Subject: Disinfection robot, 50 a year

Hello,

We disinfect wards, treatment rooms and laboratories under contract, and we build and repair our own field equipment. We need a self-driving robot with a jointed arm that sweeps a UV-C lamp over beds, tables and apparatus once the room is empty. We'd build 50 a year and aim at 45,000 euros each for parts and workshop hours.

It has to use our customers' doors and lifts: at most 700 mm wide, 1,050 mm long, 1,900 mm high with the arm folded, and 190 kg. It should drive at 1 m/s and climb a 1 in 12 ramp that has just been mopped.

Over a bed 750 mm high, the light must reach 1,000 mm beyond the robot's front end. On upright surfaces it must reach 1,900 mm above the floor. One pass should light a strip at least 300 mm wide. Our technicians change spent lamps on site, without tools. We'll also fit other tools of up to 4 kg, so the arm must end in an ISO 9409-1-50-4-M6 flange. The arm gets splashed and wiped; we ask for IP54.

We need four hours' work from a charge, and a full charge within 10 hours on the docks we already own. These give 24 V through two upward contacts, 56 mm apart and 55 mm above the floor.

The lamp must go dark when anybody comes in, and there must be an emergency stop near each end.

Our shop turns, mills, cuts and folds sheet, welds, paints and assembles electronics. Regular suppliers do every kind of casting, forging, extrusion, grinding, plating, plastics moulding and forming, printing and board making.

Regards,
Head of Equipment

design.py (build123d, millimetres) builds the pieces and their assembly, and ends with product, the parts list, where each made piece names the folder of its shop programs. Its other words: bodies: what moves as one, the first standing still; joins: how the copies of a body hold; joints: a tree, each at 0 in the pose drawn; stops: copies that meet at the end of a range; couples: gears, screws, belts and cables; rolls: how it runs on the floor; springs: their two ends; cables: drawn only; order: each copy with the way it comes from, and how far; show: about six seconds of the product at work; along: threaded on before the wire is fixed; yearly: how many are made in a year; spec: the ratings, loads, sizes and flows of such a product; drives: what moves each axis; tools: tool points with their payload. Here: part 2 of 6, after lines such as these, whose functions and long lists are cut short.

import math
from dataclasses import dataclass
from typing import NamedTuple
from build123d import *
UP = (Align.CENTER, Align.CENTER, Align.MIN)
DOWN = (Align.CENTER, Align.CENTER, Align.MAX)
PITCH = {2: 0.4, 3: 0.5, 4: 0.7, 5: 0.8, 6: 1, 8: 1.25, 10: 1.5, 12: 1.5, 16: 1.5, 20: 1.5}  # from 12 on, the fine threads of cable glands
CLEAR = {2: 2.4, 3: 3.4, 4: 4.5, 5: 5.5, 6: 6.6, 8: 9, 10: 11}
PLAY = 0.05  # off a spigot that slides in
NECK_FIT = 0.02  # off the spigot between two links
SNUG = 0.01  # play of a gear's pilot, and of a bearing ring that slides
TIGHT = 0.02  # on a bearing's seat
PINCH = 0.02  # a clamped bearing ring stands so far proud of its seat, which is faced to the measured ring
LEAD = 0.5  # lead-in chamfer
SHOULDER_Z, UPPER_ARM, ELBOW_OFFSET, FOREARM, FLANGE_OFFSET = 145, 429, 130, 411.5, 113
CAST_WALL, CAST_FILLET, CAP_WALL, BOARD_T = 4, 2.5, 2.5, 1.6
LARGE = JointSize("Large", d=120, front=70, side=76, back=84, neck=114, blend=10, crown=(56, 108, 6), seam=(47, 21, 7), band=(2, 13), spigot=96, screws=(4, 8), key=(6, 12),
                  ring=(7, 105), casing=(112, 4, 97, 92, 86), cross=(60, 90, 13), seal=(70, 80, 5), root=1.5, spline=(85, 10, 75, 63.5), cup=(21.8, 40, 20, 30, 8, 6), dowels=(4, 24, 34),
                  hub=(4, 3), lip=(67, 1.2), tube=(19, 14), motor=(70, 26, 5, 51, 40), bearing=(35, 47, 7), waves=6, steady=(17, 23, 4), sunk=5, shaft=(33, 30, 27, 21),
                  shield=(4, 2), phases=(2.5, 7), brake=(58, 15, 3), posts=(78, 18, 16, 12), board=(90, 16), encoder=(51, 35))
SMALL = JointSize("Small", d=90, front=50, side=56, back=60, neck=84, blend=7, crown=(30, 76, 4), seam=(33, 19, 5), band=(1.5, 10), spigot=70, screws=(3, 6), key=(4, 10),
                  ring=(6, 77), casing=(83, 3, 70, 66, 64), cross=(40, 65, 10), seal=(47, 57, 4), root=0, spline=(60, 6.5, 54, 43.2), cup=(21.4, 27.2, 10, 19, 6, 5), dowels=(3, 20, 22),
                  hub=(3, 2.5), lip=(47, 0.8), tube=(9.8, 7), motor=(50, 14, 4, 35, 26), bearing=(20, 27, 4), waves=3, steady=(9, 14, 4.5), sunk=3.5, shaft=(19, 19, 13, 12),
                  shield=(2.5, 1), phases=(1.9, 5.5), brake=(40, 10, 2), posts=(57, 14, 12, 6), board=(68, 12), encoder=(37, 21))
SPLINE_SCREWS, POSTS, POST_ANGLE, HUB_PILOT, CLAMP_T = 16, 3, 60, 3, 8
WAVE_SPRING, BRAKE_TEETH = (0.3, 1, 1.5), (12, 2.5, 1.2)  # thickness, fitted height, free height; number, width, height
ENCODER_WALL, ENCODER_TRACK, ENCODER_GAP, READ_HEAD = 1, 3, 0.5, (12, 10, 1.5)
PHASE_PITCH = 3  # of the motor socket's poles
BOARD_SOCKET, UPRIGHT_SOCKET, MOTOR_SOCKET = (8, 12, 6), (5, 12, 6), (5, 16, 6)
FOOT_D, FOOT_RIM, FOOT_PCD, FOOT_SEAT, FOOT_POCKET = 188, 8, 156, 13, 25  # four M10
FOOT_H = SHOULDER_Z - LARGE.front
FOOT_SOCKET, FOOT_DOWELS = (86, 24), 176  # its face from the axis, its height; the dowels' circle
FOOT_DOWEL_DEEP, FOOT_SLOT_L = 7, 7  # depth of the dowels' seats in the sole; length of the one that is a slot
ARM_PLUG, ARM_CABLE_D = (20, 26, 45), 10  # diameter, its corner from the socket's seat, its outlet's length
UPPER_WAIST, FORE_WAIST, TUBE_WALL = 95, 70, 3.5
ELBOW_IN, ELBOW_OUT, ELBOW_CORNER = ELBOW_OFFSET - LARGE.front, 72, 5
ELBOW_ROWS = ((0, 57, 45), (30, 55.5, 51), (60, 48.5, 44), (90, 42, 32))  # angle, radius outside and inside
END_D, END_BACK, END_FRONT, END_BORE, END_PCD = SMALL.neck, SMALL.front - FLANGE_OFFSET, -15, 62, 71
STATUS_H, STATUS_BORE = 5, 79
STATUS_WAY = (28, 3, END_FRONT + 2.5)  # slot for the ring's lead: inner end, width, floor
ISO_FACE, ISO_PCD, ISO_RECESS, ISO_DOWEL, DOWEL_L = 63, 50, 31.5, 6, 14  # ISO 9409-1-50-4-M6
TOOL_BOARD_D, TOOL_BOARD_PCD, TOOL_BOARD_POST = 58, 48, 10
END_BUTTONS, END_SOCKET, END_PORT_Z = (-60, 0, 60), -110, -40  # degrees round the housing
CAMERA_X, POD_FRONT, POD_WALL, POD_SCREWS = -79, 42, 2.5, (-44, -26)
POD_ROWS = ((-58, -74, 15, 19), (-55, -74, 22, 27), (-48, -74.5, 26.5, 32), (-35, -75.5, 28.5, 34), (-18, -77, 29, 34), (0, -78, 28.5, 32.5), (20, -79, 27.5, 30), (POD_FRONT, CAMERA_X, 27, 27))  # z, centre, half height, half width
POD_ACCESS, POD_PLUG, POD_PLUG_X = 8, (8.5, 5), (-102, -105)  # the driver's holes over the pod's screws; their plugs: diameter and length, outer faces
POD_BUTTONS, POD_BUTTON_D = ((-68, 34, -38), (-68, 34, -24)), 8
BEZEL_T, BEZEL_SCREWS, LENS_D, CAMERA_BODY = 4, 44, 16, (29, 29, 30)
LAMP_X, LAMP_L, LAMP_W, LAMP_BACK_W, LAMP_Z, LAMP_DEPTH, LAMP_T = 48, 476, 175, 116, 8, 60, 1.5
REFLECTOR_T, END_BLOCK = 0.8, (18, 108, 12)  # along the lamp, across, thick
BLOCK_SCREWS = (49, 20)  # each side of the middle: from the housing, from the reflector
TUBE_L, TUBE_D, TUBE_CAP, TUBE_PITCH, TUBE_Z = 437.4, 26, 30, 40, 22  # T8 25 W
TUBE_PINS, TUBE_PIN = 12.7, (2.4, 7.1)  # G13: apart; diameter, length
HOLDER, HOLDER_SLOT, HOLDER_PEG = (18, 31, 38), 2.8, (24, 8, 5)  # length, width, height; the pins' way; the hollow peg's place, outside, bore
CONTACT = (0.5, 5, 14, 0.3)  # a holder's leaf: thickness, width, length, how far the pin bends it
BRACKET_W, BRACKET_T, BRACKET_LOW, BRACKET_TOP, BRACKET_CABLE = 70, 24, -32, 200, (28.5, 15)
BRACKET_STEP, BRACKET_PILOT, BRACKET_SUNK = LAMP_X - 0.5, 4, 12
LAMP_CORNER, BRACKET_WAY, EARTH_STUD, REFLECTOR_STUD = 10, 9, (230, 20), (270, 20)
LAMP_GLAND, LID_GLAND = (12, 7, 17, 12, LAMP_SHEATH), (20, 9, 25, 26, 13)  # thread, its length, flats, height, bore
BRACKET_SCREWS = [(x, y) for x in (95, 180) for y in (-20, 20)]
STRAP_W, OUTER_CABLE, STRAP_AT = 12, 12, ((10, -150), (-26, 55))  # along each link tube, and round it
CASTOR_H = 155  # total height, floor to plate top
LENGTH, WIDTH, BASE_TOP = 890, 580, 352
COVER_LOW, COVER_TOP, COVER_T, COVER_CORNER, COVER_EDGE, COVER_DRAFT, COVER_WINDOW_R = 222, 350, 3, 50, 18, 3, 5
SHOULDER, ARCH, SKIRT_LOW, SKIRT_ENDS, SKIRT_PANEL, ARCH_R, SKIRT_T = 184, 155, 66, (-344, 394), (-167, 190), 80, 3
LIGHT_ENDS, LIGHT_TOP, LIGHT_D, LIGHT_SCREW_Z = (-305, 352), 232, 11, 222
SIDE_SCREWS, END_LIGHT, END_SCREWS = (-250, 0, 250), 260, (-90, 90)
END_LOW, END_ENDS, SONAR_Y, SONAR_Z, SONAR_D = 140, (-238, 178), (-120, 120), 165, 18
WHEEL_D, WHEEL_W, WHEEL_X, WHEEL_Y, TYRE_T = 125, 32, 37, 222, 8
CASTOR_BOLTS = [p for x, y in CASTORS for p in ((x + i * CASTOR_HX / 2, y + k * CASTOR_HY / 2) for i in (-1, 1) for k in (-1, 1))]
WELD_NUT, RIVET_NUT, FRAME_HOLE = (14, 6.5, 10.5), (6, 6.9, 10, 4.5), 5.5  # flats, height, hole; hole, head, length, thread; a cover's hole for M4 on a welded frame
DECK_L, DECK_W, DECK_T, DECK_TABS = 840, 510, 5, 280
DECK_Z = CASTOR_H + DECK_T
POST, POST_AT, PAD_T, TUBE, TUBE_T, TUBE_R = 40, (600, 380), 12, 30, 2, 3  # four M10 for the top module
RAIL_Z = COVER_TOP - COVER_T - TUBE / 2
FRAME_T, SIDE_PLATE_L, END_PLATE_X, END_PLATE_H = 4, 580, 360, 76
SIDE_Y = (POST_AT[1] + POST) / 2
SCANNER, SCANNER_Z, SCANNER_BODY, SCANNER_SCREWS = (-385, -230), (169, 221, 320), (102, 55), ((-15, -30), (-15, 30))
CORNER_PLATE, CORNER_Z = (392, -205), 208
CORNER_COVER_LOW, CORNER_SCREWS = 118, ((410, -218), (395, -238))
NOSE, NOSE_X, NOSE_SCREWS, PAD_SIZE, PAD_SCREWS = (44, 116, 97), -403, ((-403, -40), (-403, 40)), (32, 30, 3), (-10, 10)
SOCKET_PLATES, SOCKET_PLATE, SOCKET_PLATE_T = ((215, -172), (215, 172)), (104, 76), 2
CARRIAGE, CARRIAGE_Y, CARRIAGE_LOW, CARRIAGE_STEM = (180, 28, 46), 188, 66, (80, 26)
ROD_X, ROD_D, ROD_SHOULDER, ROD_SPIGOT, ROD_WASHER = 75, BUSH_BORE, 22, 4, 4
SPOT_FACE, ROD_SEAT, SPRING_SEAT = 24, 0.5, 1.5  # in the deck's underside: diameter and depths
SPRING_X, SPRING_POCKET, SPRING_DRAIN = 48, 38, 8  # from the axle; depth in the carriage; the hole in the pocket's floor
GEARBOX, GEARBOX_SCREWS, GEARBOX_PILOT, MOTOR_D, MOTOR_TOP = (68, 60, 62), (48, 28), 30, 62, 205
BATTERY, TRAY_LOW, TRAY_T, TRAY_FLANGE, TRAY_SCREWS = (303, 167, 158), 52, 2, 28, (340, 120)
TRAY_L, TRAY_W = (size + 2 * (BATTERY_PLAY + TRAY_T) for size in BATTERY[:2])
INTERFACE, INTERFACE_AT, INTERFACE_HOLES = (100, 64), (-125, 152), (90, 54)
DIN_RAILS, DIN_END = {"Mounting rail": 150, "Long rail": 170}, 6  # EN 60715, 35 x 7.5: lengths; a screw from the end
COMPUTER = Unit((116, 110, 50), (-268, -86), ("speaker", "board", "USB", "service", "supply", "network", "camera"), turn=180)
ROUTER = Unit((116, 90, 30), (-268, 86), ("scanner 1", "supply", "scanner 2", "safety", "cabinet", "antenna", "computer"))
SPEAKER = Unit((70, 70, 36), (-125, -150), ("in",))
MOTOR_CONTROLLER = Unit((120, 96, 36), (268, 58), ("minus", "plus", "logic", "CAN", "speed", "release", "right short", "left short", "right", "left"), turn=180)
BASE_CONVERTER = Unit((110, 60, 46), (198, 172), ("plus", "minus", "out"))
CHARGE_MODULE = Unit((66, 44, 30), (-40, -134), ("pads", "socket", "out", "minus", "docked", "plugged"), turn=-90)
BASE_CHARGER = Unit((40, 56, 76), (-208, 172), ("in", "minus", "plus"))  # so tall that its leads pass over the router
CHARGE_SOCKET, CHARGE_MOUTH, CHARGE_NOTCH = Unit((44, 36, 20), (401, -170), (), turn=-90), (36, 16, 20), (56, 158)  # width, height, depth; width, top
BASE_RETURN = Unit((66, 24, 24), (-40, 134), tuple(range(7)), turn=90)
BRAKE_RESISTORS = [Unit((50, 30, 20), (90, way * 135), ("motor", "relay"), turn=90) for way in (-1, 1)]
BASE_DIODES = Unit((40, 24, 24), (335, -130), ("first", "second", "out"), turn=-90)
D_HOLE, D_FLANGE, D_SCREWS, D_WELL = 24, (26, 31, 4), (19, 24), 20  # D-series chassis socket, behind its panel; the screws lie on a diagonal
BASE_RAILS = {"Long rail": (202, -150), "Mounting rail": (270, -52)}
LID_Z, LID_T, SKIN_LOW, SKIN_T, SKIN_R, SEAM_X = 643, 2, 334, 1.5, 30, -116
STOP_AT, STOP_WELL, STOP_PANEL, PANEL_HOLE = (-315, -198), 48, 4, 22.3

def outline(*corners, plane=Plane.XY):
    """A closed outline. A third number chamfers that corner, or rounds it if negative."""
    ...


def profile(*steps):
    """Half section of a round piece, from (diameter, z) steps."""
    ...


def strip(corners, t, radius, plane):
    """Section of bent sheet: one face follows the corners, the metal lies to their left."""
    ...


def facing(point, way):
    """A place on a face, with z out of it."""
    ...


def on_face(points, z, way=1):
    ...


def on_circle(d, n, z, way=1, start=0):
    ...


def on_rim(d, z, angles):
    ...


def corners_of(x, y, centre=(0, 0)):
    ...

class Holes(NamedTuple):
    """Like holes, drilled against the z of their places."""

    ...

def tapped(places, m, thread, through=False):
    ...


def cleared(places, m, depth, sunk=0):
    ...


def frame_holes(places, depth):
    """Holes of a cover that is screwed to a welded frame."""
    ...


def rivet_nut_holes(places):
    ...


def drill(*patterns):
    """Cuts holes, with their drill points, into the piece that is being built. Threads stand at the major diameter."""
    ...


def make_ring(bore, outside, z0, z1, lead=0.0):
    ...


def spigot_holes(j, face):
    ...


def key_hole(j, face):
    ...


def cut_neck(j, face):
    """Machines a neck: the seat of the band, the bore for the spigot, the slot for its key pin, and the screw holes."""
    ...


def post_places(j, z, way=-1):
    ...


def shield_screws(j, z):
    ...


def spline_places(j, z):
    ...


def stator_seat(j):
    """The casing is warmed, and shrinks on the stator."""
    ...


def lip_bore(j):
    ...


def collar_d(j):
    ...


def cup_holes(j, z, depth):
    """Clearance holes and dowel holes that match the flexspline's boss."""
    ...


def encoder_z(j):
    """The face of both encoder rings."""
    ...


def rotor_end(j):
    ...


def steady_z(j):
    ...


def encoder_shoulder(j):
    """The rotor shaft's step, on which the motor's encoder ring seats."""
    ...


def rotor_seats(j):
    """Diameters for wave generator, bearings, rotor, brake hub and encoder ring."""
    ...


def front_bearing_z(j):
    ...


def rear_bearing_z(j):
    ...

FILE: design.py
def make_rotor_shaft(j):
    """Wave generator, rotor, bearings and brake hub are pressed on it; the hub holds the rear bearing on its collar. The encoder ring is glued against a step."""
    (wide, narrow), (nose, journal, rotor, hub, ring), collar = j.shaft[2:], rotor_seats(j), collar_d(j)
    top, end, front, rear = j.spline_z + j.spline[1] - 0.3, rotor_end(j), front_bearing_z(j), rear_bearing_z(j) + j.bearing[2]
    magnets, tail, step = j.stack_z + j.motor[1] + 2, rear_bearing_z(j) + 0.3, encoder_shoulder(j)
    mouth, seat, floor = j.steady[1] + 0.3, j.steady[1] - TIGHT / 2, steady_z(j) + j.steady[2]
    with BuildPart() as shaft:
        revolve(profile((wide, top, 0.3), (nose, top, 0.3), (nose, j.spline_z + 0.3), (journal, j.spline_z + 0.3), (journal, front), (collar, front), (collar, front - 1),
                        (rotor + 3, front - 1), (rotor + 3, magnets), (rotor, magnets), (rotor, j.stack_z - 2, 0.3), (collar, j.stack_z - 2), (collar, rear), (journal, rear), (journal, tail),
                        (hub, tail), (hub, step, 0.2), (ring, step), (ring, end, 0.3), (mouth, end, 0.3), (mouth, steady_z(j) - LEAD), (seat, steady_z(j)), (seat, floor), (narrow, floor),
                        (narrow, j.shield_z), (wide, j.shield_z + 3)), Axis.Z)
    return shaft.part


def lead_place(j):
    """The motor's socket on the board."""
    return j.brake[0] / 2 + 2.6, 0


def phase_places(j):
    """Where the motor's three leads leave the end shield, each by a hole of its own."""
    ys = [k * j.phases[1] - PHASE_PITCH for k in (-1, 0, 1)]
    return [(math.sqrt(lead_place(j)[0] ** 2 - y**2), y) for y in ys]


def end_shield_holes(j):
    return [cleared(post_places(j, j.shield_z) + shield_screws(j, j.shield_z), 3, j.shield[0]), Holes(on_face(phase_places(j), j.shield_z, -1), j.m + 0.5, j.shield[0] + 2)]


def make_end_shield(j):
    """Closes the motor, and holds the rear rotor bearing, which locates the rotor both ways: the retainer clamps its outer ring on this lip."""
    seat, boss, floor, pilot = j.bearing[1] + SNUG, j.bearing[1] + 4.5, rear_bearing_z(j) + j.bearing[2] - PINCH, stator_seat(j) - PLAY
    top = rear_bearing_z(j) + j.bearing[2] + 1.5
    with BuildPart() as shield:
        revolve(profile((seat, j.shield_z, 0.3), (j.casing[4], j.shield_z, LEAD), (j.casing[4], j.rear_z), (pilot, j.rear_z), (pilot, j.rear_z + 1.5, 0.3), (boss, j.rear_z + 1.5), (boss, top, 0.3),
                        (lip_bore(j), top), (lip_bore(j), floor), (seat, floor)), Axis.Z)
        drill(*end_shield_holes(j))
    return shield.part


def make_bearing_retainer(j):
    """Lies under the end shield's screws and the brake, and bears on the rear rotor bearing's outer ring alone."""
    with BuildPart() as retainer:
        with BuildSketch(Plane.XY.offset(j.brake_z)):
            Circle(j.casing[4] / 2)
            Circle(lip_bore(j) / 2, mode=Mode.SUBTRACT)
            with Locations(*[(p.position.X, p.position.Y) for p in end_shield_holes(j)[0].places]):
                Circle(CLEAR[3] / 2, mode=Mode.SUBTRACT)
            with Locations(*phase_places(j)):
                Circle((j.m + 1) / 2, mode=Mode.SUBTRACT)
        extrude(amount=j.shield[1])
    return retainer.part


def board_notch(j):
    """Width and depth of the notch that lets the leads round the board's edge."""
    return 14, j.board[0] / 2 - j.brake[0] / 2 - 6


def make_driver_board(j):
    """Its parts face the cap; the read head hangs on the motor's side."""
    with BuildPart() as board:
        with BuildSketch() as face:
            Circle(j.board[0] / 2)
            Circle(j.board[1] / 2, mode=Mode.SUBTRACT)
            with Locations((j.board[0] / 2, 0)):
                RectangleRounded(2 * board_notch(j)[1], board_notch(j)[0], 2, mode=Mode.SUBTRACT)
            with PolarLocations(j.posts[0] / 2, POSTS, POST_ANGLE):
                Circle(1.6, mode=Mode.SUBTRACT)
        extrude(amount=BOARD_T)
    return board.part


# ---------------------------------------------------------------- bought parts of a joint
def make_circular_spline(j):
    outside, width, _, pitch_d = j.spline
    with BuildPart() as spline:
        revolve(profile((pitch_d + 0.1, j.spline_z), (outside - SNUG, j.spline_z, 0.6), (outside - SNUG, j.spline_z + width, 0.6), (pitch_d + 0.1, j.spline_z + width)), Axis.Z)  # teeth drawn smooth
        with Locations(*spline_places(j, j.spline_z)):
            Cylinder((j.m + 0.5) / 2, width, align=UP, mode=Mode.SUBTRACT)
    return spline.part


def cup_boss(j):
    return round(0.084 * j.spline[3], 1)


def make_flexspline(j):
    d, wall, top = j.spline[3] - 0.4, 0.012 * j.spline[3], j.cup_z
    with BuildPart() as cup:
        revolve(profile((j.cup[2], top), (j.cup[1], top), (j.cup[1], top - wall / 2), (d, top - wall / 2, -3), (d, j.spline_z), (d - 3 * wall, j.spline_z), (d - 3 * wall, j.spline_z + j.spline[1]),
                        (d - 2 * wall, j.spline_z + j.spline[1] + 1), (d - 2 * wall, top - 1.5 * wall, wall - 3), (j.cup[1], top - 1.5 * wall), (j.cup[1], top - cup_boss(j)), (j.cup[2], top - cup_boss(j))), Axis.Z)
        drill(*cup_holes(j, top, cup_boss(j)))
    return cup.part


def make_wave_generator(j):
    """The cam with its thin ball bearing; the ellipse, a few tenths, isn't drawn."""
    d, low, top = 0.95 * j.spline[3], j.spline_z + 0.3, j.spline_z + j.spline[1] - 0.3
    race, ball = 0.82 * j.spline[3], 0.056 * j.spline[3]
    with BuildPart() as cam:
        revolve(profile((j.shaft[0], low), (d, low, 0.3), (d, top, 0.3), (race + ball, top), (race + ball, low + 2), (race - ball, low + 2), (race - ball, top), (j.shaft[0], top)), Axis.Z)
        with Locations((0, 0, low + 2)):
            with PolarLocations(race / 2, 23):
                Cylinder(0.6 * ball, 0.6 * (top - low - 2), align=UP)
    return cam.part


def make_cross_ring(j, outer):
    """A ring of the crossed roller bearing; the rollers are the ridge on the inner one."""
    bore, outside, width = j.cross
    mid, roller = (bore + outside) / 2 - 0.8, 0.27 * width
    z0, z, z1 = j.cross_z, j.cross_z + width / 2, j.ring_z
    with BuildPart() as ring:
        if outer:
            revolve(profile((mid + 0.5, z0), (outside, z0, 0.6), (outside, z1, 0.6), (mid + 0.5, z1), (mid + 0.5, z + roller), (mid + 0.5 + 2 * roller, z), (mid + 0.5, z - roller)), Axis.Z)
        else:
            revolve(profile((bore, z0, 0.6), (mid - 0.5, z0), (mid - 0.5, z - roller), (mid, z - roller), (mid + 2 * roller, z), (mid, z + roller), (mid - 0.5, z + roller), (mid - 0.5, z1), (bore, z1, 0.6)), Axis.Z)
    return ring.part


def make_ball_ring(size, outer):
    """A ring of a sealed thin-section ball bearing; the balls are the bead on the inner one."""
    bore, outside, width = size
    mid, ball = (bore + outside) / 2, 0.13 * (outside - bore)
    with BuildPart() as ring:
        with BuildSketch(Plane.XZ):
            with Locations(((outside + mid + 0.6) / 4 if outer else (bore + mid - 0.6) / 4, width / 2)):
                Rectangle((outside - mid - 0.6) / 2, width)
            with Locations((mid / 2, width / 2)):
                Circle(ball + 0.04 * outer, mode=Mode.SUBTRACT if outer else Mode.ADD)
        revolve(axis=Axis.Z)
    return ring.part


def make_wave_spring(j):
    """Drawn at its free height: it preloads both rotor bearings through the front outer ring, which floats; 26 N in the large joint, 10 N in the small."""
    t, fitted, free = WAVE_SPRING
    middle, wave = j.spring_z - (fitted + t) / 2, (free - t) / 2
    with BuildPart() as spring:
        with BuildLine(mode=Mode.PRIVATE) as rims:
            for d in (j.bearing[1] - 3.4, j.bearing[1] - 0.4):
                Spline([(d / 2 * math.cos(a), d / 2 * math.sin(a), middle + wave * math.cos(j.waves * a)) for a in map(math.radians, range(0, 360, 30 // j.waves))], periodic=True)
        extrude(Face.make_surface_from_curves(*rims.edges()), t, dir=(0, 0, 1))
    return spring.part


def make_lead_sleeve(j):
    """Lines the hole of one motor lead in end shield and retainer."""
    return make_ring(j.m - 0.8, j.m + 0.6, j.brake_z, j.rear_z + 2)


def make_lip_seal(j):
    shaft, bore, width = j.seal
    top, outside = j.front - 0.5, bore + 0.25  # its rubber coat is oversize
    with BuildPart() as seal:
        revolve(profile((outside, top), (outside, top - width), (outside - 2.4, top - width), (outside - 2.4, top - 1.2), (shaft + 4, top - 1.2), (shaft + 2.5, top - width + 0.4),
                        (shaft, top - width + 0.4), (shaft, top - width + 1.2), (shaft + 2, top)), Axis.Z)
    return seal.part


def make_cable_bush(j):
    """Keeps the twisting cable off the output flange's edge and its screw heads."""
    hole, bore, z, low, top = j.cup[2] + 0.08, j.tube[1], j.ring_z, j.hub_z + HUB_PILOT, j.ring_z + j.cup[5] + 1
    with BuildPart() as bush:
        revolve(profile((bore, low), (hole, low, LEAD), (hole, z - LEAD), (j.cup[2] - 0.4, z), (j.cup[2] - 0.4, top), (bore, top, -1)), Axis.Z)
    return bush.part


def make_cable_guide(j):
    """Snaps into the board and stands still with it: the cable bends on its flare, clear of the turning tube."""
    hole, bore, rear = j.board[1], j.tube[1] - 1, -BOARD_T - 0.6
    with BuildPart() as guide:
        revolve(profile((bore, 1.5, 0.3), (hole - 0.4, 1.5), (hole + 0.8, 0), (hole, 0), (hole, -BOARD_T), (hole + 1.4, -BOARD_T), (hole + 1.4, rear), (bore, rear, (bore - hole) / 2)), Axis.Z)
        Box(2.6, hole, 10, align=(Align.CENTER, Align.MAX, Align.CENTER), mode=Mode.SUBTRACT)  # the slit lets it spring
    return guide.part


def make_stator_stack(j):
    outside, stack, _, bore, _ = j.motor
    with BuildPart() as stator:
        with BuildSketch(Plane.XY.offset(j.stack_z)):
            Circle(outside / 2)
            Circle(bore / 2, mode=Mode.SUBTRACT)
            with PolarLocations(bore / 2, 18):  # slot mouths
                Rectangle(2.4, 1.2, mode=Mode.SUBTRACT)
        extrude(amount=stack)
    return stator.part


def make_windings(j):
    outside, stack, tall, bore, _ = j.motor
    with BuildPart() as windings:
        for z, way in ((j.stack_z, -1), (j.stack_z + stack, 1)):
            revolve(profile((bore + 2.6, z), (outside - 3.6, z), (outside - 3.6, z + way * tall, 1.2), (bore + 2.6, z + way * tall, 1.2)), Axis.Z)
    return windings.part


def make_rotor(j):
    _, stack, _, gap, bore = j.motor
    with BuildPart() as rotor:
        with BuildSketch(Plane.XY.offset(j.stack_z - 2)):
            Circle(gap / 2 - 0.6)
            Circle(bore / 2, mode=Mode.SUBTRACT)
            with PolarLocations(gap / 2 - 0.6, 20):  # between the magnets
                Rectangle(4, 0.5, mode=Mode.SUBTRACT)
        extrude(amount=stack + 4)
    return rotor.part


def make_brake_body(j):
    """Counter plate with three ears, armature and coil; springs clamp the disc between plate and armature when the power is off."""
    outside, length, ear = j.brake
    z, hole = j.brake_z, j.bearing[0] + 6
    with BuildPart() as brake:
        with BuildSketch(Plane.XY.offset(z)):
            Circle(outside / 2)
            with PolarLocations(j.posts[0] / 2 - 5, POSTS, POST_ANGLE):
                SlotOverall(17, 7)
            with PolarLocations(j.posts[0] / 2, POSTS, POST_ANGLE):
                Circle(CLEAR[3] / 2, mode=Mode.SUBTRACT)
            Circle(hole / 2, mode=Mode.SUBTRACT)
        extrude(amount=-ear)
        revolve(profile((outside - 3, z - ear), (outside, z - ear), (outside, z - length, LEAD), (j.shaft[1] + 1, z - length), (j.shaft[1] + 1, z - ear - 4.5), (hole, z - ear - 4.5),
                        (hole, z - ear - 2.2), (outside - 3, z - ear - 2.2)), Axis.Z)
    return brake.part


def brake_spline(j, play=0.0):
    teeth, width, height = BRAKE_TEETH
    root = j.shaft[1] / 2 + 1.8
    with BuildSketch() as spline:
        Circle(root + play)
        with PolarLocations(root, teeth):
            Rectangle(2 * (height + play), width + 2 * play)
    return spline.sketch


def make_brake_hub(j):
    """Its neck bears on the rear rotor bearing's inner ring."""
    with BuildPart() as hub:
        with BuildSketch(Plane.XY.offset(j.brake_z - 1)):
            add(brake_spline(j))
            Circle(j.shaft[1] / 2, mode=Mode.SUBTRACT)
        extrude(amount=-j.brake[2] - 3)
        revolve(profile((j.shaft[1], j.brake_z - 1), (collar_d(j), j.brake_z - 1), (collar_d(j), rear_bearing_z(j)), (j.shaft[1], rear_bearing_z(j), 0.3)), Axis.Z)
    return hub.part


def make_brake_disc(j):
    """Floats on the hub's splines."""
    with BuildPart() as disc:
        with BuildSketch(Plane.XY.offset(j.post_z - 0.1)):
            Circle(j.brake[0] / 2 - 2)
            add(brake_spline(j, PLAY), mode=Mode.SUBTRACT)
        extrude(amount=-2)
    return disc.part


def make_motor_encoder(j):
    """A steel cup with the track on its rim; its back shields both tracks from the brake's field, and its long hub seats on the rotor shaft's step."""
    outside, rim, face, back = j.encoder[0], j.encoder[0] - 2 * ENCODER_TRACK, encoder_z(j), rotor_end(j)
    hub, bore, seat = j.shaft[1], j.shaft[1] - 2 * ENCODER_WALL, encoder_shoulder(j)
    with BuildPart() as ring:
        revolve(profile((bore, back), (rim, back), (rim, face), (outside, face, 0.3), (outside, back + ENCODER_WALL), (hub, back + ENCODER_WALL), (hub, seat), (bore, seat, 0.2)), Axis.Z)
    return ring.part


def make_output_encoder(j):
    """Lies inside the motor's ring, 5 from it, with master and nonius track on its face. Its hub reaches into the rotor shaft, and its shoulder seats on the end of the cable tube."""
    face, back, top = encoder_z(j), rotor_end(j) - 0.5, steady_z(j) - 0.5
    bore, hub, seat = j.steady[0], j.steady[0] + 2 * ENCODER_WALL, face + ENCODER_WALL
    with BuildPart() as ring:
        revolve(profile((j.tube[1], face, 0.3), (j.encoder[1], face, 0.3), (j.encoder[1], back), (hub, back), (hub, top), (bore, top, 0.3), (bore, seat), (j.tube[1], seat)), Axis.Z)
    return ring.part


def make_socket():
    """Keyed board socket; the plug goes in along -x."""
    with BuildPart() as socket:
        Box(*BOARD_SOCKET, align=UP)
        with Locations((BOARD_SOCKET[0] / 2, 0, BOARD_SOCKET[2] / 2)):
            Box(8, BOARD_SOCKET[1] - 2, BOARD_SOCKET[2] - 1.4, mode=Mode.SUBTRACT)
            with Locations((0, 3, 2)):  # key
                Box(8, 1.5, 2, mode=Mode.SUBTRACT)
    return socket.part


def make_upright_socket(size, key=3):
    """Keyed board socket; the plug goes in along -z."""
    with BuildPart() as socket:
        Box(*size, align=UP)
        with Locations((0, 0, size[2])):
            Box(size[0] - 1.4, size[1] - 2, 8, mode=Mode.SUBTRACT)
            with Locations((1.5, key, 0)):  # key
                Box(2, 1.5, 8, mode=Mode.SUBTRACT)
    return socket.part


def socket_x(j):
    """Middle of the two bus sockets, one each side of the centre hole."""
    return j.board[1] / 2 + 11


def make_read_head():
    """Lies flat under both rings, with a sensor of its own for each."""
    with BuildPart() as head:
        Box(*READ_HEAD, align=(Align.MAX, Align.CENTER, Align.MIN))
        chamfer(head.edges().filter_by(Axis.Z).group_by(Axis.X)[-1], 1)
    return head.part


# ================================================================ links
def foot_neck():
    return Plane((0, 0, FOOT_H), x_dir=(1, 0, 0), z_dir=(0, 0, -1)).location


def foot_bolts(z):
    return on_circle(FOOT_PCD, 4, z, start=45)


def foot_dowels(z, way=1):
    return on_circle(FOOT_DOWELS, 2, z, way, 90)


def foot_socket_place():
    return Plane((FOOT_SOCKET[0], 0, FOOT_SOCKET[1]), x_dir=(0, 1, 0), z_dir=(1, 0, 0)).location


def foot_holes():
    return [cleared(foot_bolts(FOOT_SEAT), 10, FOOT_SEAT), tapped([foot_socket_place()], 16, 20, through=True), Holes(foot_dowels(0, -1)[:1], ISO_DOWEL, FOOT_DOWEL_DEEP, ream=True)]


def foot_slot_place():
    """The first dowel locates the foot. The second only clocks it, in a slot whose x lies on the line between the two."""
    hole, slot = (place.position for place in foot_dowels(0))
    return Plane(slot, x_dir=hole - slot, z_dir=(0, 0, -1)).location


def foot_body(stock=0.0):
    """A cone with four scallops for the bolts and a boss for the socket."""
    shoulder, floor = FOOT_H - LARGE.grip, FOOT_SEAT + 0.75 * stock
    with BuildPart() as foot:
        revolve(profile((0, -stock), (FOOT_D + 0.05 * stock, -stock), (FOOT_D - 0.4, FOOT_RIM, -6), (LARGE.d - 2, shoulder - 2, -10), (LARGE.neck + 1, FOOT_H + stock), (0, FOOT_H + stock)), Axis.Z)
        with BuildSketch(Plane.XY.offset(1)):
            with Locations((FOOT_SOCKET[0] - 12, 0)):
                RectangleRounded(30, 34, 4)
        extrude(amount=FOOT_SOCKET[1] + 15, taper=2)
        with BuildSketch(Plane.XY.offset(floor)):
            with PolarLocations(FOOT_PCD / 2 + 15, 4, 45):
                SlotCenterToCenter(30, FOOT_POCKET)
        extrude(amount=FOOT_H, taper=-2, mode=Mode.SUBTRACT)
    return foot.part


def foot_room():
    """The cored inside."""
    mouth, wide = LARGE.spigot - 6, FOOT_D - 24
    with BuildPart() as room:
        revolve(profile((0, -25), (wide, -25), (wide, FOOT_RIM + 4, -5), (mouth, FOOT_H - LARGE.grip - 4, -10), (mouth, FOOT_H + 25), (0, FOOT_H + 25)), Axis.Z)
        with BuildSketch():  # metal under the scallops and behind the socket
            with PolarLocations(FOOT_PCD / 2 + 15, 4, 45):
                SlotCenterToCenter(30, FOOT_POCKET + 12)
            with Locations((FOOT_SOCKET[0] + 8, 0)):
                RectangleRounded(44, 30, 5)
        extrude(amount=FOOT_H, both=True, mode=Mode.SUBTRACT)
    return room.part


def make_foot():
    with BuildPart() as foot:
        add(foot_body())
        add(foot_room(), mode=Mode.SUBTRACT)
        with Locations(foot_socket_place()):
            Cylinder(FOOT_POCKET / 2, 10, align=UP, mode=Mode.SUBTRACT)  # spot face
        cut_neck(LARGE, foot_neck())
        drill(*foot_holes())
        with BuildSketch(foot_slot_place()):
            SlotOverall(FOOT_SLOT_L, ISO_DOWEL + PLAY)
        extrude(amount=-FOOT_DOWEL_DEEP, mode=Mode.SUBTRACT)
        chamfer(foot.edges(Select.LAST).group_by(Axis.Z)[0], LEAD)
    return foot.part


UPPER_TUBE = UPPER_ARM - 2 * LARGE.side
FORE_TUBE = FOREARM - ELBOW_OUT - SMALL.side


def tube_ends(length):
    """The shoulders of a link tube, with z toward its two spigots."""
    return [Plane((0, 0, way * length / 2), x_dir=(1, 0, 0), z_dir=(0, 0, way)).location for way in (-1, 1)]


def link_tube_holes(j, length):
    return [holes(j, face) for face in tube_ends(length) for holes in (spigot_holes, key_hole)]


def link_bore(j, waist):
    return min(j.spigot - 2 * j.m - 4, waist - 2 * TUBE_WALL)


def make_link_tube(j, length, waist):
    """A waisted tube with a spigot at each end."""
    half, bore = length / 2, link_bore(j, waist) / 2
    spigot, end = (j.spigot - NECK_FIT) / 2, length / 2 + j.grip - 0.3
    with BuildPart() as tube:
        with BuildSketch(Plane.XZ):
            with BuildLine():
                ThreePointArc((j.neck / 2, -half), (waist / 2, 0), (j.neck / 2, half))
                for way in (-1, 1):
                    Polyline((j.neck / 2, way * half), (spigot, way * half), (spigot, way * (end - 1)), (spigot - 1, way * end), (bore + LEAD, way * end), (bore, way * (end - LEAD)))
                Line((bore, LEAD - end), (bore, end - LEAD))
            make_face()
        revolve(axis=Axis.Z)
        drill(*link_tube_holes(j, length))
    return tube.part


def elbow_necks():
    """Inlet on J3's flange and outlet for the forearm; the two axes meet at the origin."""
    return Pos(0, 0, -ELBOW_IN), Plane((ELBOW_OUT, 0, 0), x_dir=(0, 0, -1), z_dir=(-1, 0, 0)).location


def elbow_body(inside=False, stock=0.0, wash=0.0):
    """Round sections fanned about the inner corner, and a straight neck at each end; wash is the room that a core leaves for its coating."""
    pivot = Vector(ELBOW_OUT - SMALL.grip, 0, LARGE.grip - ELBOW_IN)
    with BuildPart() as elbow:
        for angle, outer, inner in ELBOW_ROWS:
            c, s = math.cos(math.radians(angle)), math.sin(math.radians(angle))
            with BuildSketch(Plane(pivot + Vector(-c, 0, s) * (outer + ELBOW_CORNER), x_dir=(0, 1, 0), z_dir=(s, 0, c))):
                Circle(inner - wash if inside else outer)
        loft()
        for j, face, row in zip((LARGE, SMALL), elbow_necks(), (ELBOW_ROWS[0], ELBOW_ROWS[-1])):
            with Locations(face * Pos(0, 0, j.grip)):
                Cylinder(row[2] - 0.5 if inside else row[1] + 1, j.grip + stock, align=DOWN)
    return elbow.part


def make_elbow():
    with BuildPart() as elbow:
        add(elbow_body())
        add(elbow_body(inside=True, stock=5), mode=Mode.SUBTRACT)
        for j, face in zip((LARGE, SMALL), elbow_necks()):
            cut_neck(j, face)
    return elbow.part


def make_elbow_gland():
    """M16 angle gland on the lid, level with the foot's socket: thread down from z = 0, outlet along +x."""
    stem = FOOT_SOCKET[1] - LID_T
    with BuildPart() as gland:
        Cylinder(8, 9, align=DOWN)
        with BuildSketch():
            RegularPolygon(10, 6, major_radius=False, rotation=30)
        extrude(amount=4)
        Cylinder(9, stem, align=UP)
        with Locations((0, 0, stem)):
            Sphere(9.5)
        with Locations(facing((0, 0, stem), (1, 0, 0))):
            Cylinder(9, 21, align=UP)
            Cylinder(5.5, 21, align=UP, mode=Mode.SUBTRACT)
        with Locations((0, 0, stem + 5)):
            Cylinder(5.5, 40, align=DOWN, mode=Mode.SUBTRACT)
    return gland.part


def make_foot_socket():
    """Circular socket M17, with its thread M16 down from z = 0."""
    with BuildPart() as socket:
        with BuildSketch():
            RegularPolygon(10, 6, major_radius=False)
        extrude(amount=4)
        revolve(profile((0, 0), (12, 0), (12, -9), (16, -9, LEAD), (16, 4), (17, 4), (17, 12, LEAD), (13, 12), (13, 4), (0, 4)), Axis.Z)
        with Locations((6, 0, 4)):  # key
            Box(2, 2, 8, align=UP)
    return socket.part


def make_arm_plug():
    """Angled plug with a coupling nut; its cable leaves along +x."""
    d, corner, length = ARM_PLUG
    with BuildPart() as plug:
        revolve(profile((17, 4), (d + 2, 4, LEAD), (d + 2, 14, LEAD), (d - 1, 14), (d - 1, corner + d / 2, -4), (0, corner + d / 2), (0, 12), (17, 12)), Axis.Z)
        with Locations(facing((0, 0, corner), (1, 0, 0))):
            Cone(d / 2 - 2.5, ARM_CABLE_D / 2 + 1.5, length, align=UP)
    return plug.part


def make_gland(m, stem, flats, height, way):
    """Straight gland that grips the lamp cable's sleeve, and at the lamp head the cable in it too: thread down from z = 0."""
    with BuildPart() as gland:
        with BuildSketch():
            RegularPolygon(flats / 2, 6, major_radius=False)
        extrude(amount=height / 4)
        revolve(profile((0, -stem), (m, -stem, LEAD), (m, 0), (flats - 1, 0), (flats - 1, height, -0.3 * (flats - OUTER_CABLE)), (0, height)), Axis.Z)
        revolve(profile((0, -stem), (way, -stem), (way, 3), (OUTER_CABLE, 3), (OUTER_CABLE, height), (0, height)), Axis.Z, mode=Mode.SUBTRACT)
    return gland.part


def make_cable_strap(j, length, waist, at):
    """Strap with an eye for the outer cable at +x; it lies at that place along a link tube."""
    eye, tube_d = waist / 2 + OUTER_CABLE / 2 + 4, waist + (j.neck - waist) * (2 * abs(at) / length) ** 2
    with BuildPart() as strap:
        with BuildSketch():
            Circle(tube_d / 2 + 1.5)
            with Locations((eye - 4, 0)):
                RectangleRounded(OUTER_CABLE + 15, OUTER_CABLE + 10, 6)
            Circle(tube_d / 2, mode=Mode.SUBTRACT)
            with Locations((eye, 0)):
                Circle(OUTER_CABLE / 2 + 0.5, mode=Mode.SUBTRACT)
        extrude(amount=STRAP_W / 2, both=True)
    return strap.part

# ================================================================ end module and camera
def end_neck():
    return Pos(0, 0, END_BACK)


def end_screws(z):
    return on_circle(END_PCD, 6, z, start=30)


def end_housing_holes():
    wall = (END_D - SMALL.spigot) / 2 + 1.5
    return [tapped(end_screws(END_FRONT), 3, 7.5), tapped([p for z in POD_SCREWS for p in on_rim(END_D, z, [180])], 4, wall + 3, through=True),
            tapped(on_rim(END_D, END_PORT_Z, [*END_BUTTONS, END_SOCKET]), 8, wall + 0.5, through=True), Holes(on_rim(END_D, sum(POD_SCREWS) / 2, [180]), 6, wall + 0.5)]


def make_end_housing():
    shoulder = END_BACK + SMALL.grip
    with BuildPart() as housing:
        revolve(profile((SMALL.spigot, END_BACK, LEAD), (END_D - 2 * SMALL.band[0], END_BACK), (END_D - 2 * SMALL.band[0], shoulder), (END_D, shoulder), (END_D, END_FRONT), (END_BORE, END_FRONT, LEAD),
                        (END_BORE, END_FRONT - 12), (SMALL.spigot - 3, END_FRONT - 15), (SMALL.spigot - 3, shoulder), (SMALL.spigot, shoulder)), Axis.Z)
        cut_neck(SMALL, end_neck())
        drill(*end_housing_holes())
    return housing.part


def make_status_ring():
    return make_ring(STATUS_BORE, END_D, END_FRONT, END_FRONT + STATUS_H - 0.1)


def make_status_leds():
    return make_ring(STATUS_BORE - 2, STATUS_BORE - 0.4, END_FRONT + 0.5, END_FRONT + STATUS_H - 0.5)


def iso_places(z):
    return on_circle(ISO_PCD, 4, z, start=45)


def tool_board_places(z):
    return on_circle(TOOL_BOARD_PCD, 3, z, -1, 90)


def tool_flange_holes():
    return [cleared(end_screws(-4), 3, -4 - END_FRONT, 3.2), tapped(iso_places(0), 6, 10), Holes(on_face([(ISO_PCD / 2, 0)], 0), ISO_DOWEL, 8, ream=True), tapped(tool_board_places(END_FRONT - 3), 3, 7)]


def make_tool_flange():
    groove = END_FRONT + STATUS_H
    with BuildPart() as flange:
        revolve(profile((0, END_FRONT - 3), (END_BORE - PLAY, END_FRONT - 3, LEAD), (END_BORE - PLAY, END_FRONT), (STATUS_BORE - 2, END_FRONT), (STATUS_BORE - 2, groove), (END_D, groove), (END_D, -4, 2),
                        (ISO_FACE, -4), (ISO_FACE, 0, LEAD), (ISO_RECESS, 0, LEAD), (ISO_RECESS, -6), (0, -6)), Axis.Z)
        with BuildSketch(Plane.XY.offset(STATUS_WAY[2])):
            with Locations((STATUS_WAY[0] + 10, 0)):
                SlotCenterToCenter(20, STATUS_WAY[1])
        extrude(amount=-6, mode=Mode.SUBTRACT)
        drill(*tool_flange_holes())
    return flange.part


def make_tool_board():
    """Serves camera, buttons, tool socket and status ring."""
    with BuildPart() as board:
        with BuildSketch():
            Circle(TOOL_BOARD_D / 2)
            with PolarLocations(TOOL_BOARD_PCD / 2, 3, -90):
                Circle(1.6, mode=Mode.SUBTRACT)
        extrude(amount=BOARD_T)
    return board.part


def make_wrist_button():
    with BuildPart() as button:
        revolve(profile((0, -11), (8, -11, LEAD), (8, 0), (10.5, 0), (10.5, 1.2, LEAD), (7, 1.2), (7, 2.2, -0.8), (0, 2.2)), Axis.Z)
    return button.part


def make_tool_socket():
    with BuildPart() as socket:
        revolve(profile((0, -11), (8, -11, LEAD), (8, 0), (11, 0), (11, 6, LEAD), (7, 6), (7, 1), (0, 1)), Axis.Z)
    return socket.part


def pod_body(wall=0.0):
    rows = POD_ROWS[1:] if wall else POD_ROWS
    with BuildPart() as pod:
        for z, x, high, wide in rows:
            with BuildSketch(Plane.XY.offset(z + (wall if z == POD_FRONT else 0))):
                with Locations((x, 0)):
                    Ellipse(high - wall, wide - wall + 0.01)
        loft()
    return pod.part


def bezel_screws(z):
    return on_face([(CAMERA_X, y * BEZEL_SCREWS / 2) for y in (-1, 1)], z)


def pod_screws():
    return [facing((-END_D / 2 - 9, 0, z), (-1, 0, 0)) for z in POD_SCREWS]


def pod_buttons():
    return [facing(at, (0, 1, 0)) for at in POD_BUTTONS]


def make_pod_button():
    with BuildPart() as button:
        revolve(profile((0, -9), (POD_BUTTON_D, -9, LEAD), (POD_BUTTON_D, 0), (10.5, 0), (10.5, 1, LEAD), (7, 1), (7, 2, -0.8), (0, 2)), Axis.Z)
    return button.part


def make_camera_pod():
    middle = sum(POD_SCREWS) / 2
    with BuildPart() as pod:
        add(pod_body())
        add(pod_body(POD_WALL), mode=Mode.SUBTRACT)
        with BuildSketch(Plane.YZ.offset(-END_D / 2 - 9)):  # saddle on the end housing
            with Locations((0, middle)):
                RectangleRounded(30, 34, 8)
        extrude(amount=14)
        Cylinder(END_D / 2, 2 * FLANGE_OFFSET, mode=Mode.SUBTRACT)
        with Locations(*bezel_screws(POD_FRONT)):
            Cylinder(4, 12, align=DOWN)
        with Locations(*pod_buttons()):
            Cylinder(POD_BUTTON_D / 2 + 2, 7, align=DOWN)
        drill(Holes(pod_buttons(), POD_BUTTON_D + 0.3, 8))
        drill(Holes(bezel_screws(POD_FRONT), 2.3, 9), cleared(pod_screws(), 4, 9), Holes([facing((-END_D / 2 - 9, 0, middle), (-1, 0, 0))], 6, 10))
        with Locations(*pod_screws()):  # access for the driver
            Cylinder(POD_ACCESS / 2, 70, align=UP, mode=Mode.SUBTRACT)
    return pod.part


def make_pod_plug():
    """Seals a driver's hole in the pod."""
    d, length = POD_PLUG
    with BuildPart() as plug:
        revolve(profile((0, -length), (d, -length, LEAD), (d, 0, LEAD), (0, 0)), Axis.Z)
    return plug.part


def camera_screws(z):
    return on_face([(CAMERA_X + way * 11.5, way * 11.5) for way in (-1, 1)], z)


def make_camera_bezel():
    top = POD_FRONT + BEZEL_T
    with BuildPart() as bezel:
        with Locations((CAMERA_X, 0, POD_FRONT)):
            Cylinder(POD_ROWS[-1][2], BEZEL_T, align=UP)
        chamfer(bezel.edges().sort_by(Axis.Z)[-1], 1.5)
        drill(Holes(on_face([(CAMERA_X, 0)], top), LENS_D + 0.5, BEZEL_T + 1, sink=LENS_D + 4), cleared(bezel_screws(top), 3, BEZEL_T, 2), cleared(camera_screws(top), 2, BEZEL_T, 2))
    return bezel.part


def camera_holes():
    return [tapped(camera_screws(POD_FRONT), 2, 5)]


def make_wrist_camera():
    with BuildPart() as camera:
        with Locations((CAMERA_X, 0, POD_FRONT)):
            Box(*CAMERA_BODY, align=DOWN)
            chamfer(camera.edges().filter_by(Axis.Z), 1.5)
            Cylinder(LENS_D / 2, BEZEL_T - 1.5, align=UP)
        drill(*camera_holes())
    return camera.part


# ================================================================ lamp head
LAMP_FLOOR = LAMP_Z + LAMP_T + END_BLOCK[2]  # the reflector's back
LAMP_ENDS = [Pos(LAMP_X + LAMP_L / 2, 0, 0) * Rot(0, 0, turn) * Pos(-TUBE_L / 2 - HOLDER[0] - 0.3, 0, 0) for turn in (0, 180)]
TUBE_ROW = (-TUBE_PITCH, 0, TUBE_PITCH)


def across_block(ys, z, way=1):
    return on_face([(END_BLOCK[0] / 2, y) for y in ys], z, way)


def holder_screws(z, way):
    return [end * p for end in LAMP_ENDS for p in across_block(TUBE_ROW, z, way)]


def block_screws(y, z, way=1):
    return [end * p for end in LAMP_ENDS for p in across_block((-y, y), z, way)]


def bracket_holes():
    cable = [facing((BRACKET_LOW, *BRACKET_CABLE), (-1, 0, 0))]
    head = on_face([(LAMP_ENDS[0].position.X + END_BLOCK[0] / 2, 0)], 0, -1)  # room for a screw's head
    m, stem = LAMP_GLAND[:2]
    return [cleared(iso_places(BRACKET_T), 6, BRACKET_T, BRACKET_SUNK), tapped(on_face(BRACKET_SCREWS, LAMP_Z), 5, LAMP_Z + 0.5, through=True), Holes(head, 8, LAMP_Z + 0.5),
            Holes(on_face([(ISO_PCD / 2, 0)], 0, -1), ISO_DOWEL, 8, ream=True), Holes(cable, m - PITCH[m], stem + 2.5, m, stem), Holes(cable, BRACKET_WAY, LAMP_X - BRACKET_LOW + 0.5)]


def bracket_outline():
    return outline((BRACKET_LOW, -BRACKET_W / 2, -6), (BRACKET_TOP, -BRACKET_W / 2, -6), (BRACKET_TOP, BRACKET_W / 2 + 2, -6), (BRACKET_LOW, BRACKET_W / 2 + 2))


def make_lamp_bracket():
    with BuildPart() as bracket:
        extrude(bracket_outline(), BRACKET_T)
        with Locations((BRACKET_STEP, 0, LAMP_Z)):  # tongue behind the lamp
            Box(BRACKET_TOP, 2 * BRACKET_W, BRACKET_T, align=(Align.MIN, Align.CENTER, Align.MIN), mode=Mode.SUBTRACT)
        revolve(profile((0, 0), (ISO_RECESS - PLAY, 0), (ISO_RECESS - PLAY, -BRACKET_PILOT, LEAD), (0, -BRACKET_PILOT)), Axis.Z)  # pilot, ISO 9409-1-50-4-M6
        drill(*bracket_holes())
    return bracket.part


def make_trough(back, width, z, t):
    top = LAMP_Z + LAMP_DEPTH
    with BuildPart() as trough:
        extrude(strip([(-width / 2, top), (-back / 2, z), (back / 2, z), (width / 2, top)], t, 3, Plane.YZ.offset(LAMP_X)), LAMP_L, dir=(1, 0, 0))
        fillet([e for e in trough.edges() if e.length < t + 0.01 and e.center().Z > top - 1], LAMP_CORNER)
        drill(cleared(holder_screws(z + t, 1), 3, t))
    return trough.part


def make_lamp_housing():
    with BuildPart() as housing:
        add(make_trough(LAMP_BACK_W, LAMP_W, LAMP_Z, LAMP_T))
        drill(cleared(on_face(BRACKET_SCREWS, LAMP_Z + LAMP_T), 5, LAMP_T), cleared(on_face([EARTH_STUD], LAMP_Z + LAMP_T), 4, LAMP_T),
              cleared(block_screws(BLOCK_SCREWS[0], LAMP_Z + LAMP_T), 3, LAMP_T))
    return housing.part


def holder_pegs(z):
    return [end * p for end in LAMP_ENDS for p in on_face([(HOLDER_PEG[0], y) for y in TUBE_ROW], z)]


def make_reflector():
    front = LAMP_FLOOR + REFLECTOR_T
    with BuildPart() as reflector:
        add(make_trough(LAMP_BACK_W + 2, LAMP_W - 5, LAMP_FLOOR, REFLECTOR_T))
        drill(Holes(holder_pegs(front), HOLDER_PEG[1] + 0.2, 1.5), cleared(block_screws(BLOCK_SCREWS[1], front), 3, REFLECTOR_T), cleared(on_face([REFLECTOR_STUD], front), 4, REFLECTOR_T))
    return reflector.part


def end_block_holes():
    length, _, thick = END_BLOCK
    return [cleared(across_block(TUBE_ROW, thick), 3, thick), tapped(across_block([way * y for y in BLOCK_SCREWS for way in (-1, 1)], thick), 3, thick + 0.5, through=True),
            Holes([facing((0, BRACKET_CABLE[0], BRACKET_CABLE[1] - LAMP_Z - LAMP_T), (-1, 0, 0))], BRACKET_WAY, length + 0.5)]


def make_end_block():
    """Closes the wiring room between housing and reflector."""
    with BuildPart() as block:
        Box(*END_BLOCK, align=(Align.MIN, Align.CENTER, Align.MIN))
        drill(*end_block_holes())
    return block.part


def make_cable_sleeve():
    """Lines the end block's hole for the lamp cable."""
    return make_ring(BRACKET_WAY - 1, BRACKET_WAY + 0.2, 0, END_BLOCK[0])


def holder_holes():
    return [tapped(across_block([0], 0, -1), 3, 6)]


def make_lamp_holder():
    """G13 twist-lock holder: the pins go down the slot, and a quarter turn takes them round the groove to the contacts. Its leads leave through the peg."""
    (length, width, height), (peg, outside, bore), deep = HOLDER, HOLDER_PEG, TUBE_PIN[1]
    with BuildPart() as holder:
        extrude(outline((-width / 2, 0), (width / 2, 0), (width / 2, height, -12), (-width / 2, height, -12), plane=Plane.YZ), length)
        Box(length + TUBE_CAP, width, TUBE_Z - TUBE_D / 2 - 1, align=(Align.MIN, Align.CENTER, Align.MIN))  # foot, with the terminals
        with Locations((peg, 0, 0)):
            Cylinder(outside / 2, 2, align=DOWN)
            Cylinder(bore / 2, 10, mode=Mode.SUBTRACT)
        with BuildSketch(Plane.YZ.offset(length)):
            with Locations((0, TUBE_Z)):
                Circle((TUBE_PINS + HOLDER_SLOT) / 2)
                Circle((TUBE_PINS - HOLDER_SLOT) / 2, mode=Mode.SUBTRACT)
            with Locations((0, TUBE_Z - TUBE_PINS / 2)):
                Rectangle(HOLDER_SLOT, height, align=(Align.CENTER, Align.MIN))
            with Locations(*[(way * (TUBE_PINS / 2 + 1.5), TUBE_Z - CONTACT[2]) for way in (-1, 1)]):  # room for the leaves
                Rectangle(4, CONTACT[2] + 5, align=(Align.CENTER, Align.MIN))
        extrude(amount=-deep, mode=Mode.SUBTRACT)
        drill(*holder_holes())
    return holder.part


def make_holder_contacts():
    """Two leaves, drawn free; the notch of each is the detent for a pin."""
    t, width, length, bent = CONTACT
    notch = TUBE_PINS / 2 + (TUBE_PIN[0] / 2 - bent) / math.sin(math.radians(60))
    lip, root = notch - 1.6 * math.tan(math.radians(30)), notch + 0.5
    corners = [(root, 3.5), (lip, 1.6), (notch, 0), (lip, -1.6), (root, -3.5), (root, -length)]
    with BuildPart() as contacts:
        extrude(strip([(y, TUBE_Z + z) for y, z in corners], t, t, Plane.YZ.offset(HOLDER[0] - width - 1)), width, dir=(1, 0, 0))
        mirror(about=Plane.XZ)
    return contacts.part


def make_uv_tube():
    with BuildPart() as tube:
        Cylinder(TUBE_D / 2, TUBE_L - 2 * TUBE_CAP, rotation=(0, 90, 0))
    return tube.part


def make_tube_caps():
    with BuildPart() as caps:
        with BuildSketch(Plane.YZ.offset(TUBE_L / 2)):
            Circle(TUBE_D / 2)
        extrude(amount=-TUBE_CAP)
        with BuildSketch(Plane.YZ.offset(TUBE_L / 2)):
            with GridLocations(TUBE_PINS, 1, 2, 1):
                Circle(TUBE_PIN[0] / 2)
        extrude(amount=TUBE_PIN[1])
        mirror(about=Plane.YZ)
    return caps.part


# ================================================================ base frame, welded
def make_tube(size, length):
    """Square steel tube along x."""
    with BuildPart() as tube:
        with BuildSketch(Plane.YZ):
            RectangleRounded(size, size, TUBE_R)
            RectangleRounded(size - 2 * TUBE_T, size - 2 * TUBE_T, TUBE_R - TUBE_T, mode=Mode.SUBTRACT)
        extrude(amount=length / 2, both=True)
    return tube.part


def unit_place(unit, z, way=1):
    return Pos(*unit.at, z) * Rot(0, 0, unit.turn) * Rot(0 if way > 0 else 180, 0, 0)


def unit_ears(unit):
    across = [0] if unit.m == 4 else [-unit.size[1] / 3, unit.size[1] / 3]
    return [(way * (unit.size[0] / 2 + unit.m + 2), y) for way in (-1, 1) for y in across]


def unit_screws(unit, z):
    return [unit_place(unit, z) * Pos(*p) for p in unit_ears(unit)]


def rail_screws(rail, name="Mounting rail"):
    return [rail * Pos(way * (DIN_RAILS[name] / 2 - DIN_END), 0) for way in (-1, 1)]


def both_ends(points):
    """The points, and the same half a turn round the middle of the base."""
    return [*points, *[(-x, -y) for x, y in points]]


RODS, SPRINGS_AT = (corners_of(2 * x, 2 * CARRIAGE_Y, (WHEEL_X, 0)) for x in (ROD_X, SPRING_X))
GEARBOX_Y = CARRIAGE_Y - CARRIAGE[1] / 2 - GEARBOX[1] / 2
NOSE_CABLE, CHARGE_CABLE = (-345, 0), (CHARGE_SOCKET.at[0] - 4, CHARGE_SOCKET.at[1] + 10)


def deck_holes():
    small = [p for u in (COMPUTER, ROUTER, SPEAKER, MOTOR_CONTROLLER, BASE_CONVERTER, BASE_CHARGER, CHARGE_SOCKET, CHARGE_MODULE, BASE_RETURN, BASE_DIODES, *BRAKE_RESISTORS) for p in unit_screws(u, DECK_Z)]
    small += [p for name, at in BASE_RAILS.items() for p in rail_screws(Pos(*at, DECK_Z), name)]
    through = DECK_T + 0.5
    return [tapped(on_face(corners_of(*TRAY_SCREWS), DECK_Z), 5, through, True), tapped(small + on_face(both_ends(CORNER_SCREWS), DECK_Z), 4, through, True),
            tapped(on_face(corners_of(*INTERFACE_HOLES, INTERFACE_AT), DECK_Z), 3, through, True)]


def rod_seats():
    """Reamed in the welded frame, as far apart as the carriage's bushes, and then faced in one clamping, so that the rods stand parallel."""
    return Holes(on_face(RODS, CASTOR_H, -1), ROD_D, DECK_T + 1, bore=(SPOT_FACE, ROD_SEAT), ream=True)


def spring_seats():
    return Holes(on_face(SPRINGS_AT, CASTOR_H, -1), SPOT_FACE / 2, DECK_T + 1, bore=(SPOT_FACE, SPRING_SEAT))


def make_deck():
    with BuildPart() as deck:
        with BuildSketch(Plane.XY.offset(CASTOR_H)):
            RectangleRounded(DECK_L, DECK_W, 20)
            with GridLocations(DECK_TABS, 1, 2, 1):  # tabs that take a kick on the skirts
                RectangleRounded(30, 2 * (SIDE_FACE - SKIRT_T - 1), 5)
            RectangleRounded(2 * (END_FACE - SKIRT_T - 1), 30, 5)
            with Locations(*CASTOR_BOLTS):
                Circle(WELD_NUT[2] / 2, mode=Mode.SUBTRACT)
            RectangleRounded(TRAY_L + 6, TRAY_W + 4, 3, mode=Mode.SUBTRACT)  # battery well
            with Locations((WHEEL_X, -GEARBOX_Y), (WHEEL_X, GEARBOX_Y)):
                Circle(MOTOR_D / 2 + 4, mode=Mode.SUBTRACT)
            with Locations(*NOSE_SCREWS):
                Circle(CLEAR[5] / 2, mode=Mode.SUBTRACT)
            with Locations(NOSE_CABLE, CHARGE_CABLE):  # cable ways
                Circle(9, mode=Mode.SUBTRACT)
        extrude(amount=DECK_T)
        drill(*deck_holes(), rod_seats(), spring_seats())
    return deck.part


def side_plate_holes():
    return [tapped(on_face([(x, LIGHT_SCREW_Z - DECK_Z) for x in SIDE_SCREWS], FRAME_T), 4, FRAME_T + 0.5, True)]


def make_side_plate():
    height = RAIL_Z - DECK_Z
    with BuildPart() as plate:
        with BuildSketch():
            Rectangle(SIDE_PLATE_L, height, align=(Align.CENTER, Align.MIN))
            with Locations((0, 115)):
                with GridLocations(130, 1, 4, 1):
                    RectangleRounded(100, 60, 12, mode=Mode.SUBTRACT)
        extrude(amount=FRAME_T)
        drill(*side_plate_holes())
    return plate.part


def end_plate_holes():
    return [tapped(on_face([(y, LIGHT_SCREW_Z - DECK_Z) for y in END_SCREWS], FRAME_T), 4, FRAME_T + 0.5, True)]


def make_end_plate():
    with BuildPart() as plate:
        extrude(outline((-END_LIGHT / 2, 0), (END_LIGHT / 2, 0), (END_LIGHT / 2, END_PLATE_H, -8), (-END_LIGHT / 2, END_PLATE_H, -8)), FRAME_T)
        drill(*end_plate_holes())
    return plate.part


def make_corner_plate(holes):
    """Stands across a service corner, for the panel switches at holes."""
    height = CORNER_Z - DECK_Z
    with BuildPart() as plate:
        extrude(outline((-30, 0), (30, 0), (30, height + 24, -8), (-30, height + 24, -8)), FRAME_T)
        drill(Holes(on_face([(x, height) for x in holes], FRAME_T), PANEL_HOLE, FRAME_T + 1))
    return plate.part


SCANNER_PLACE = Pos(*SCANNER) * Rot(0, 0, -135)  # x looks out of the corner


def scanner_screws(z):
    return [SCANNER_PLACE * p for p in on_face(SCANNER_SCREWS, z)]


def make_scanner_shelf():
    """Welded round a post's corner; the scanner hangs under it."""
    x, y = -(POST_AT[0] + POST) / 2, -SIDE_Y
    with BuildPart() as shelf:
        extrude(outline((x, y + 36), (x - 90, y + 36, -10), (x - 90, y - 55, -20), (x + 24, y - 55, -10), (x + 24, y), (x, y), plane=Plane.XY.offset(SCANNER_Z[2])), FRAME_T)
        drill(cleared(scanner_screws(SCANNER_Z[2] + FRAME_T), 5, FRAME_T))
    return shelf.part


def pad_holes():
    return [tapped([Pos(0, 0, PAD_T)], 10, PAD_T + 0.5, True)]


def make_module_pad():
    with BuildPart() as pad:
        Box(POST, POST, PAD_T, align=UP)
        drill(*pad_holes())
    return pad.part


def socket_plate_screws(z):
    return on_face([(way * 36, SOCKET_PLATE[1] / 2 - 15) for way in (-1, 1)], z)


def base_rail_holes():
    return [rivet_nut_holes(on_face([(SOCKET_PLATES[0][0] + way * 36, 0) for way in (-1, 1)], TUBE / 2))]


def make_base_side_rail():
    with BuildPart() as rail:
        add(make_tube(TUBE, POST_AT[0] - POST))
        drill(*base_rail_holes())
    return rail.part


SOCKET_ROW = [(x, -16) for x in (-32, 0, 32)]
SOCKET_NAMES = (("Power socket", "Stop socket", "Service socket"), ("Network socket", "USB socket", "Antenna socket"))


def flange_screws(*sockets):
    return [at * Pos(way * D_SCREWS[0] / 2, -way * D_SCREWS[1] / 2) for at in sockets for way in (-1, 1)]


def make_socket_plate():
    with BuildPart() as plate:
        with BuildSketch():
            RectangleRounded(*SOCKET_PLATE, 5)
            with Locations(*SOCKET_ROW):
                Circle(D_HOLE / 2, mode=Mode.SUBTRACT)
        extrude(amount=SOCKET_PLATE_T)
        drill(cleared(socket_plate_screws(SOCKET_PLATE_T), 4, SOCKET_PLATE_T), cleared(flange_screws(*on_face(SOCKET_ROW, SOCKET_PLATE_T)), 3, SOCKET_PLATE_T))
    return plate.part


# ================================================================ base covers
def cover_body(wall=0.0, low=COVER_LOW):
    """The top cover's outer shape; with wall, the tool that it is formed on."""
    grow = (COVER_LOW - low) * math.tan(math.radians(COVER_DRAFT)) - wall
    with BuildPart() as body:
        with BuildSketch(Plane.XY.offset(low)):
            RectangleRounded(LENGTH + 2 * grow, WIDTH + 2 * grow, COVER_CORNER + grow)
        extrude(amount=COVER_TOP - wall - low, taper=COVER_DRAFT)
        fillet(body.edges().group_by(Axis.Z)[-1], COVER_EDGE - wall)
    return body.part


def cover_windows():
    """Centre, length and width of the openings for the module pads and the socket plates."""
    return [(at, POST + 6, POST + 6) for at in corners_of(*POST_AT)] + [(at, SOCKET_PLATE[0] + 4, SOCKET_PLATE[1] + 4) for at in SOCKET_PLATES]


def make_top_cover():
    with BuildPart() as cover:
        add(cover_body())
        add(cover_body(COVER_T, COVER_LOW - 1), mode=Mode.SUBTRACT)
        with BuildSketch(Plane.XY.offset(COVER_TOP)):
            for at, length, width in cover_windows():
                with Locations(at):
                    RectangleRounded(length, width, COVER_WINDOW_R)
        extrude(amount=-COVER_T - 1, mode=Mode.SUBTRACT)
    return cover.part


SIDE_FACE, SIDE_WALL = WIDTH / 2 - 2, SIDE_Y + FRAME_T + SKIRT_T  # outside of the skirt: its panel and its upper strip
END_FACE, END_WALL = LENGTH / 2 - 2, END_PLATE_X + FRAME_T + SKIRT_T


def skirt_section(face, wall, low):
    """Panel, shoulder and upper strip, on the -y side."""
    return strip([(-wall, LIGHT_TOP), (-wall, SHOULDER), (-face, SHOULDER), (-face, low)], SKIRT_T, 5, Plane.YZ)


def skirt_screws(xs, y):
    return [facing((x, -y, LIGHT_SCREW_Z), (0, -1, 0)) for x in xs]


def make_side_skirt():
    (a, b), (p, q), (c, d) = SKIRT_ENDS, SKIRT_PANEL, LIGHT_ENDS
    with BuildPart() as skirt:
        extrude(skirt_section(SIDE_FACE, SIDE_WALL, SKIRT_LOW), LENGTH / 2, both=True)
        extrude(outline((a, LIGHT_TOP), (a, ARCH, -4), (p - 12, ARCH, -ARCH_R), (p, SKIRT_LOW, -5), (q, SKIRT_LOW, -5), (q + 4, ARCH, -ARCH_R), (b, ARCH, -4), (b, LIGHT_TOP), plane=Plane.XZ), WIDTH, mode=Mode.INTERSECT)
        extrude(outline((a, -WIDTH), (a, 12 - SIDE_FACE), (c, -SIDE_WALL - 10), (c, 0), (d, 0), (d, -SIDE_WALL - 10), (b, 12 - SIDE_FACE), (b, -WIDTH)), LIGHT_TOP, mode=Mode.INTERSECT)  # mitred ends
        drill(frame_holes(skirt_screws(SIDE_SCREWS, SIDE_WALL), SKIRT_T))
    return skirt.part


def sonar_places():
    return [facing((x, -END_FACE, SONAR_Z), (0, -1, 0)) for x in SONAR_Y]
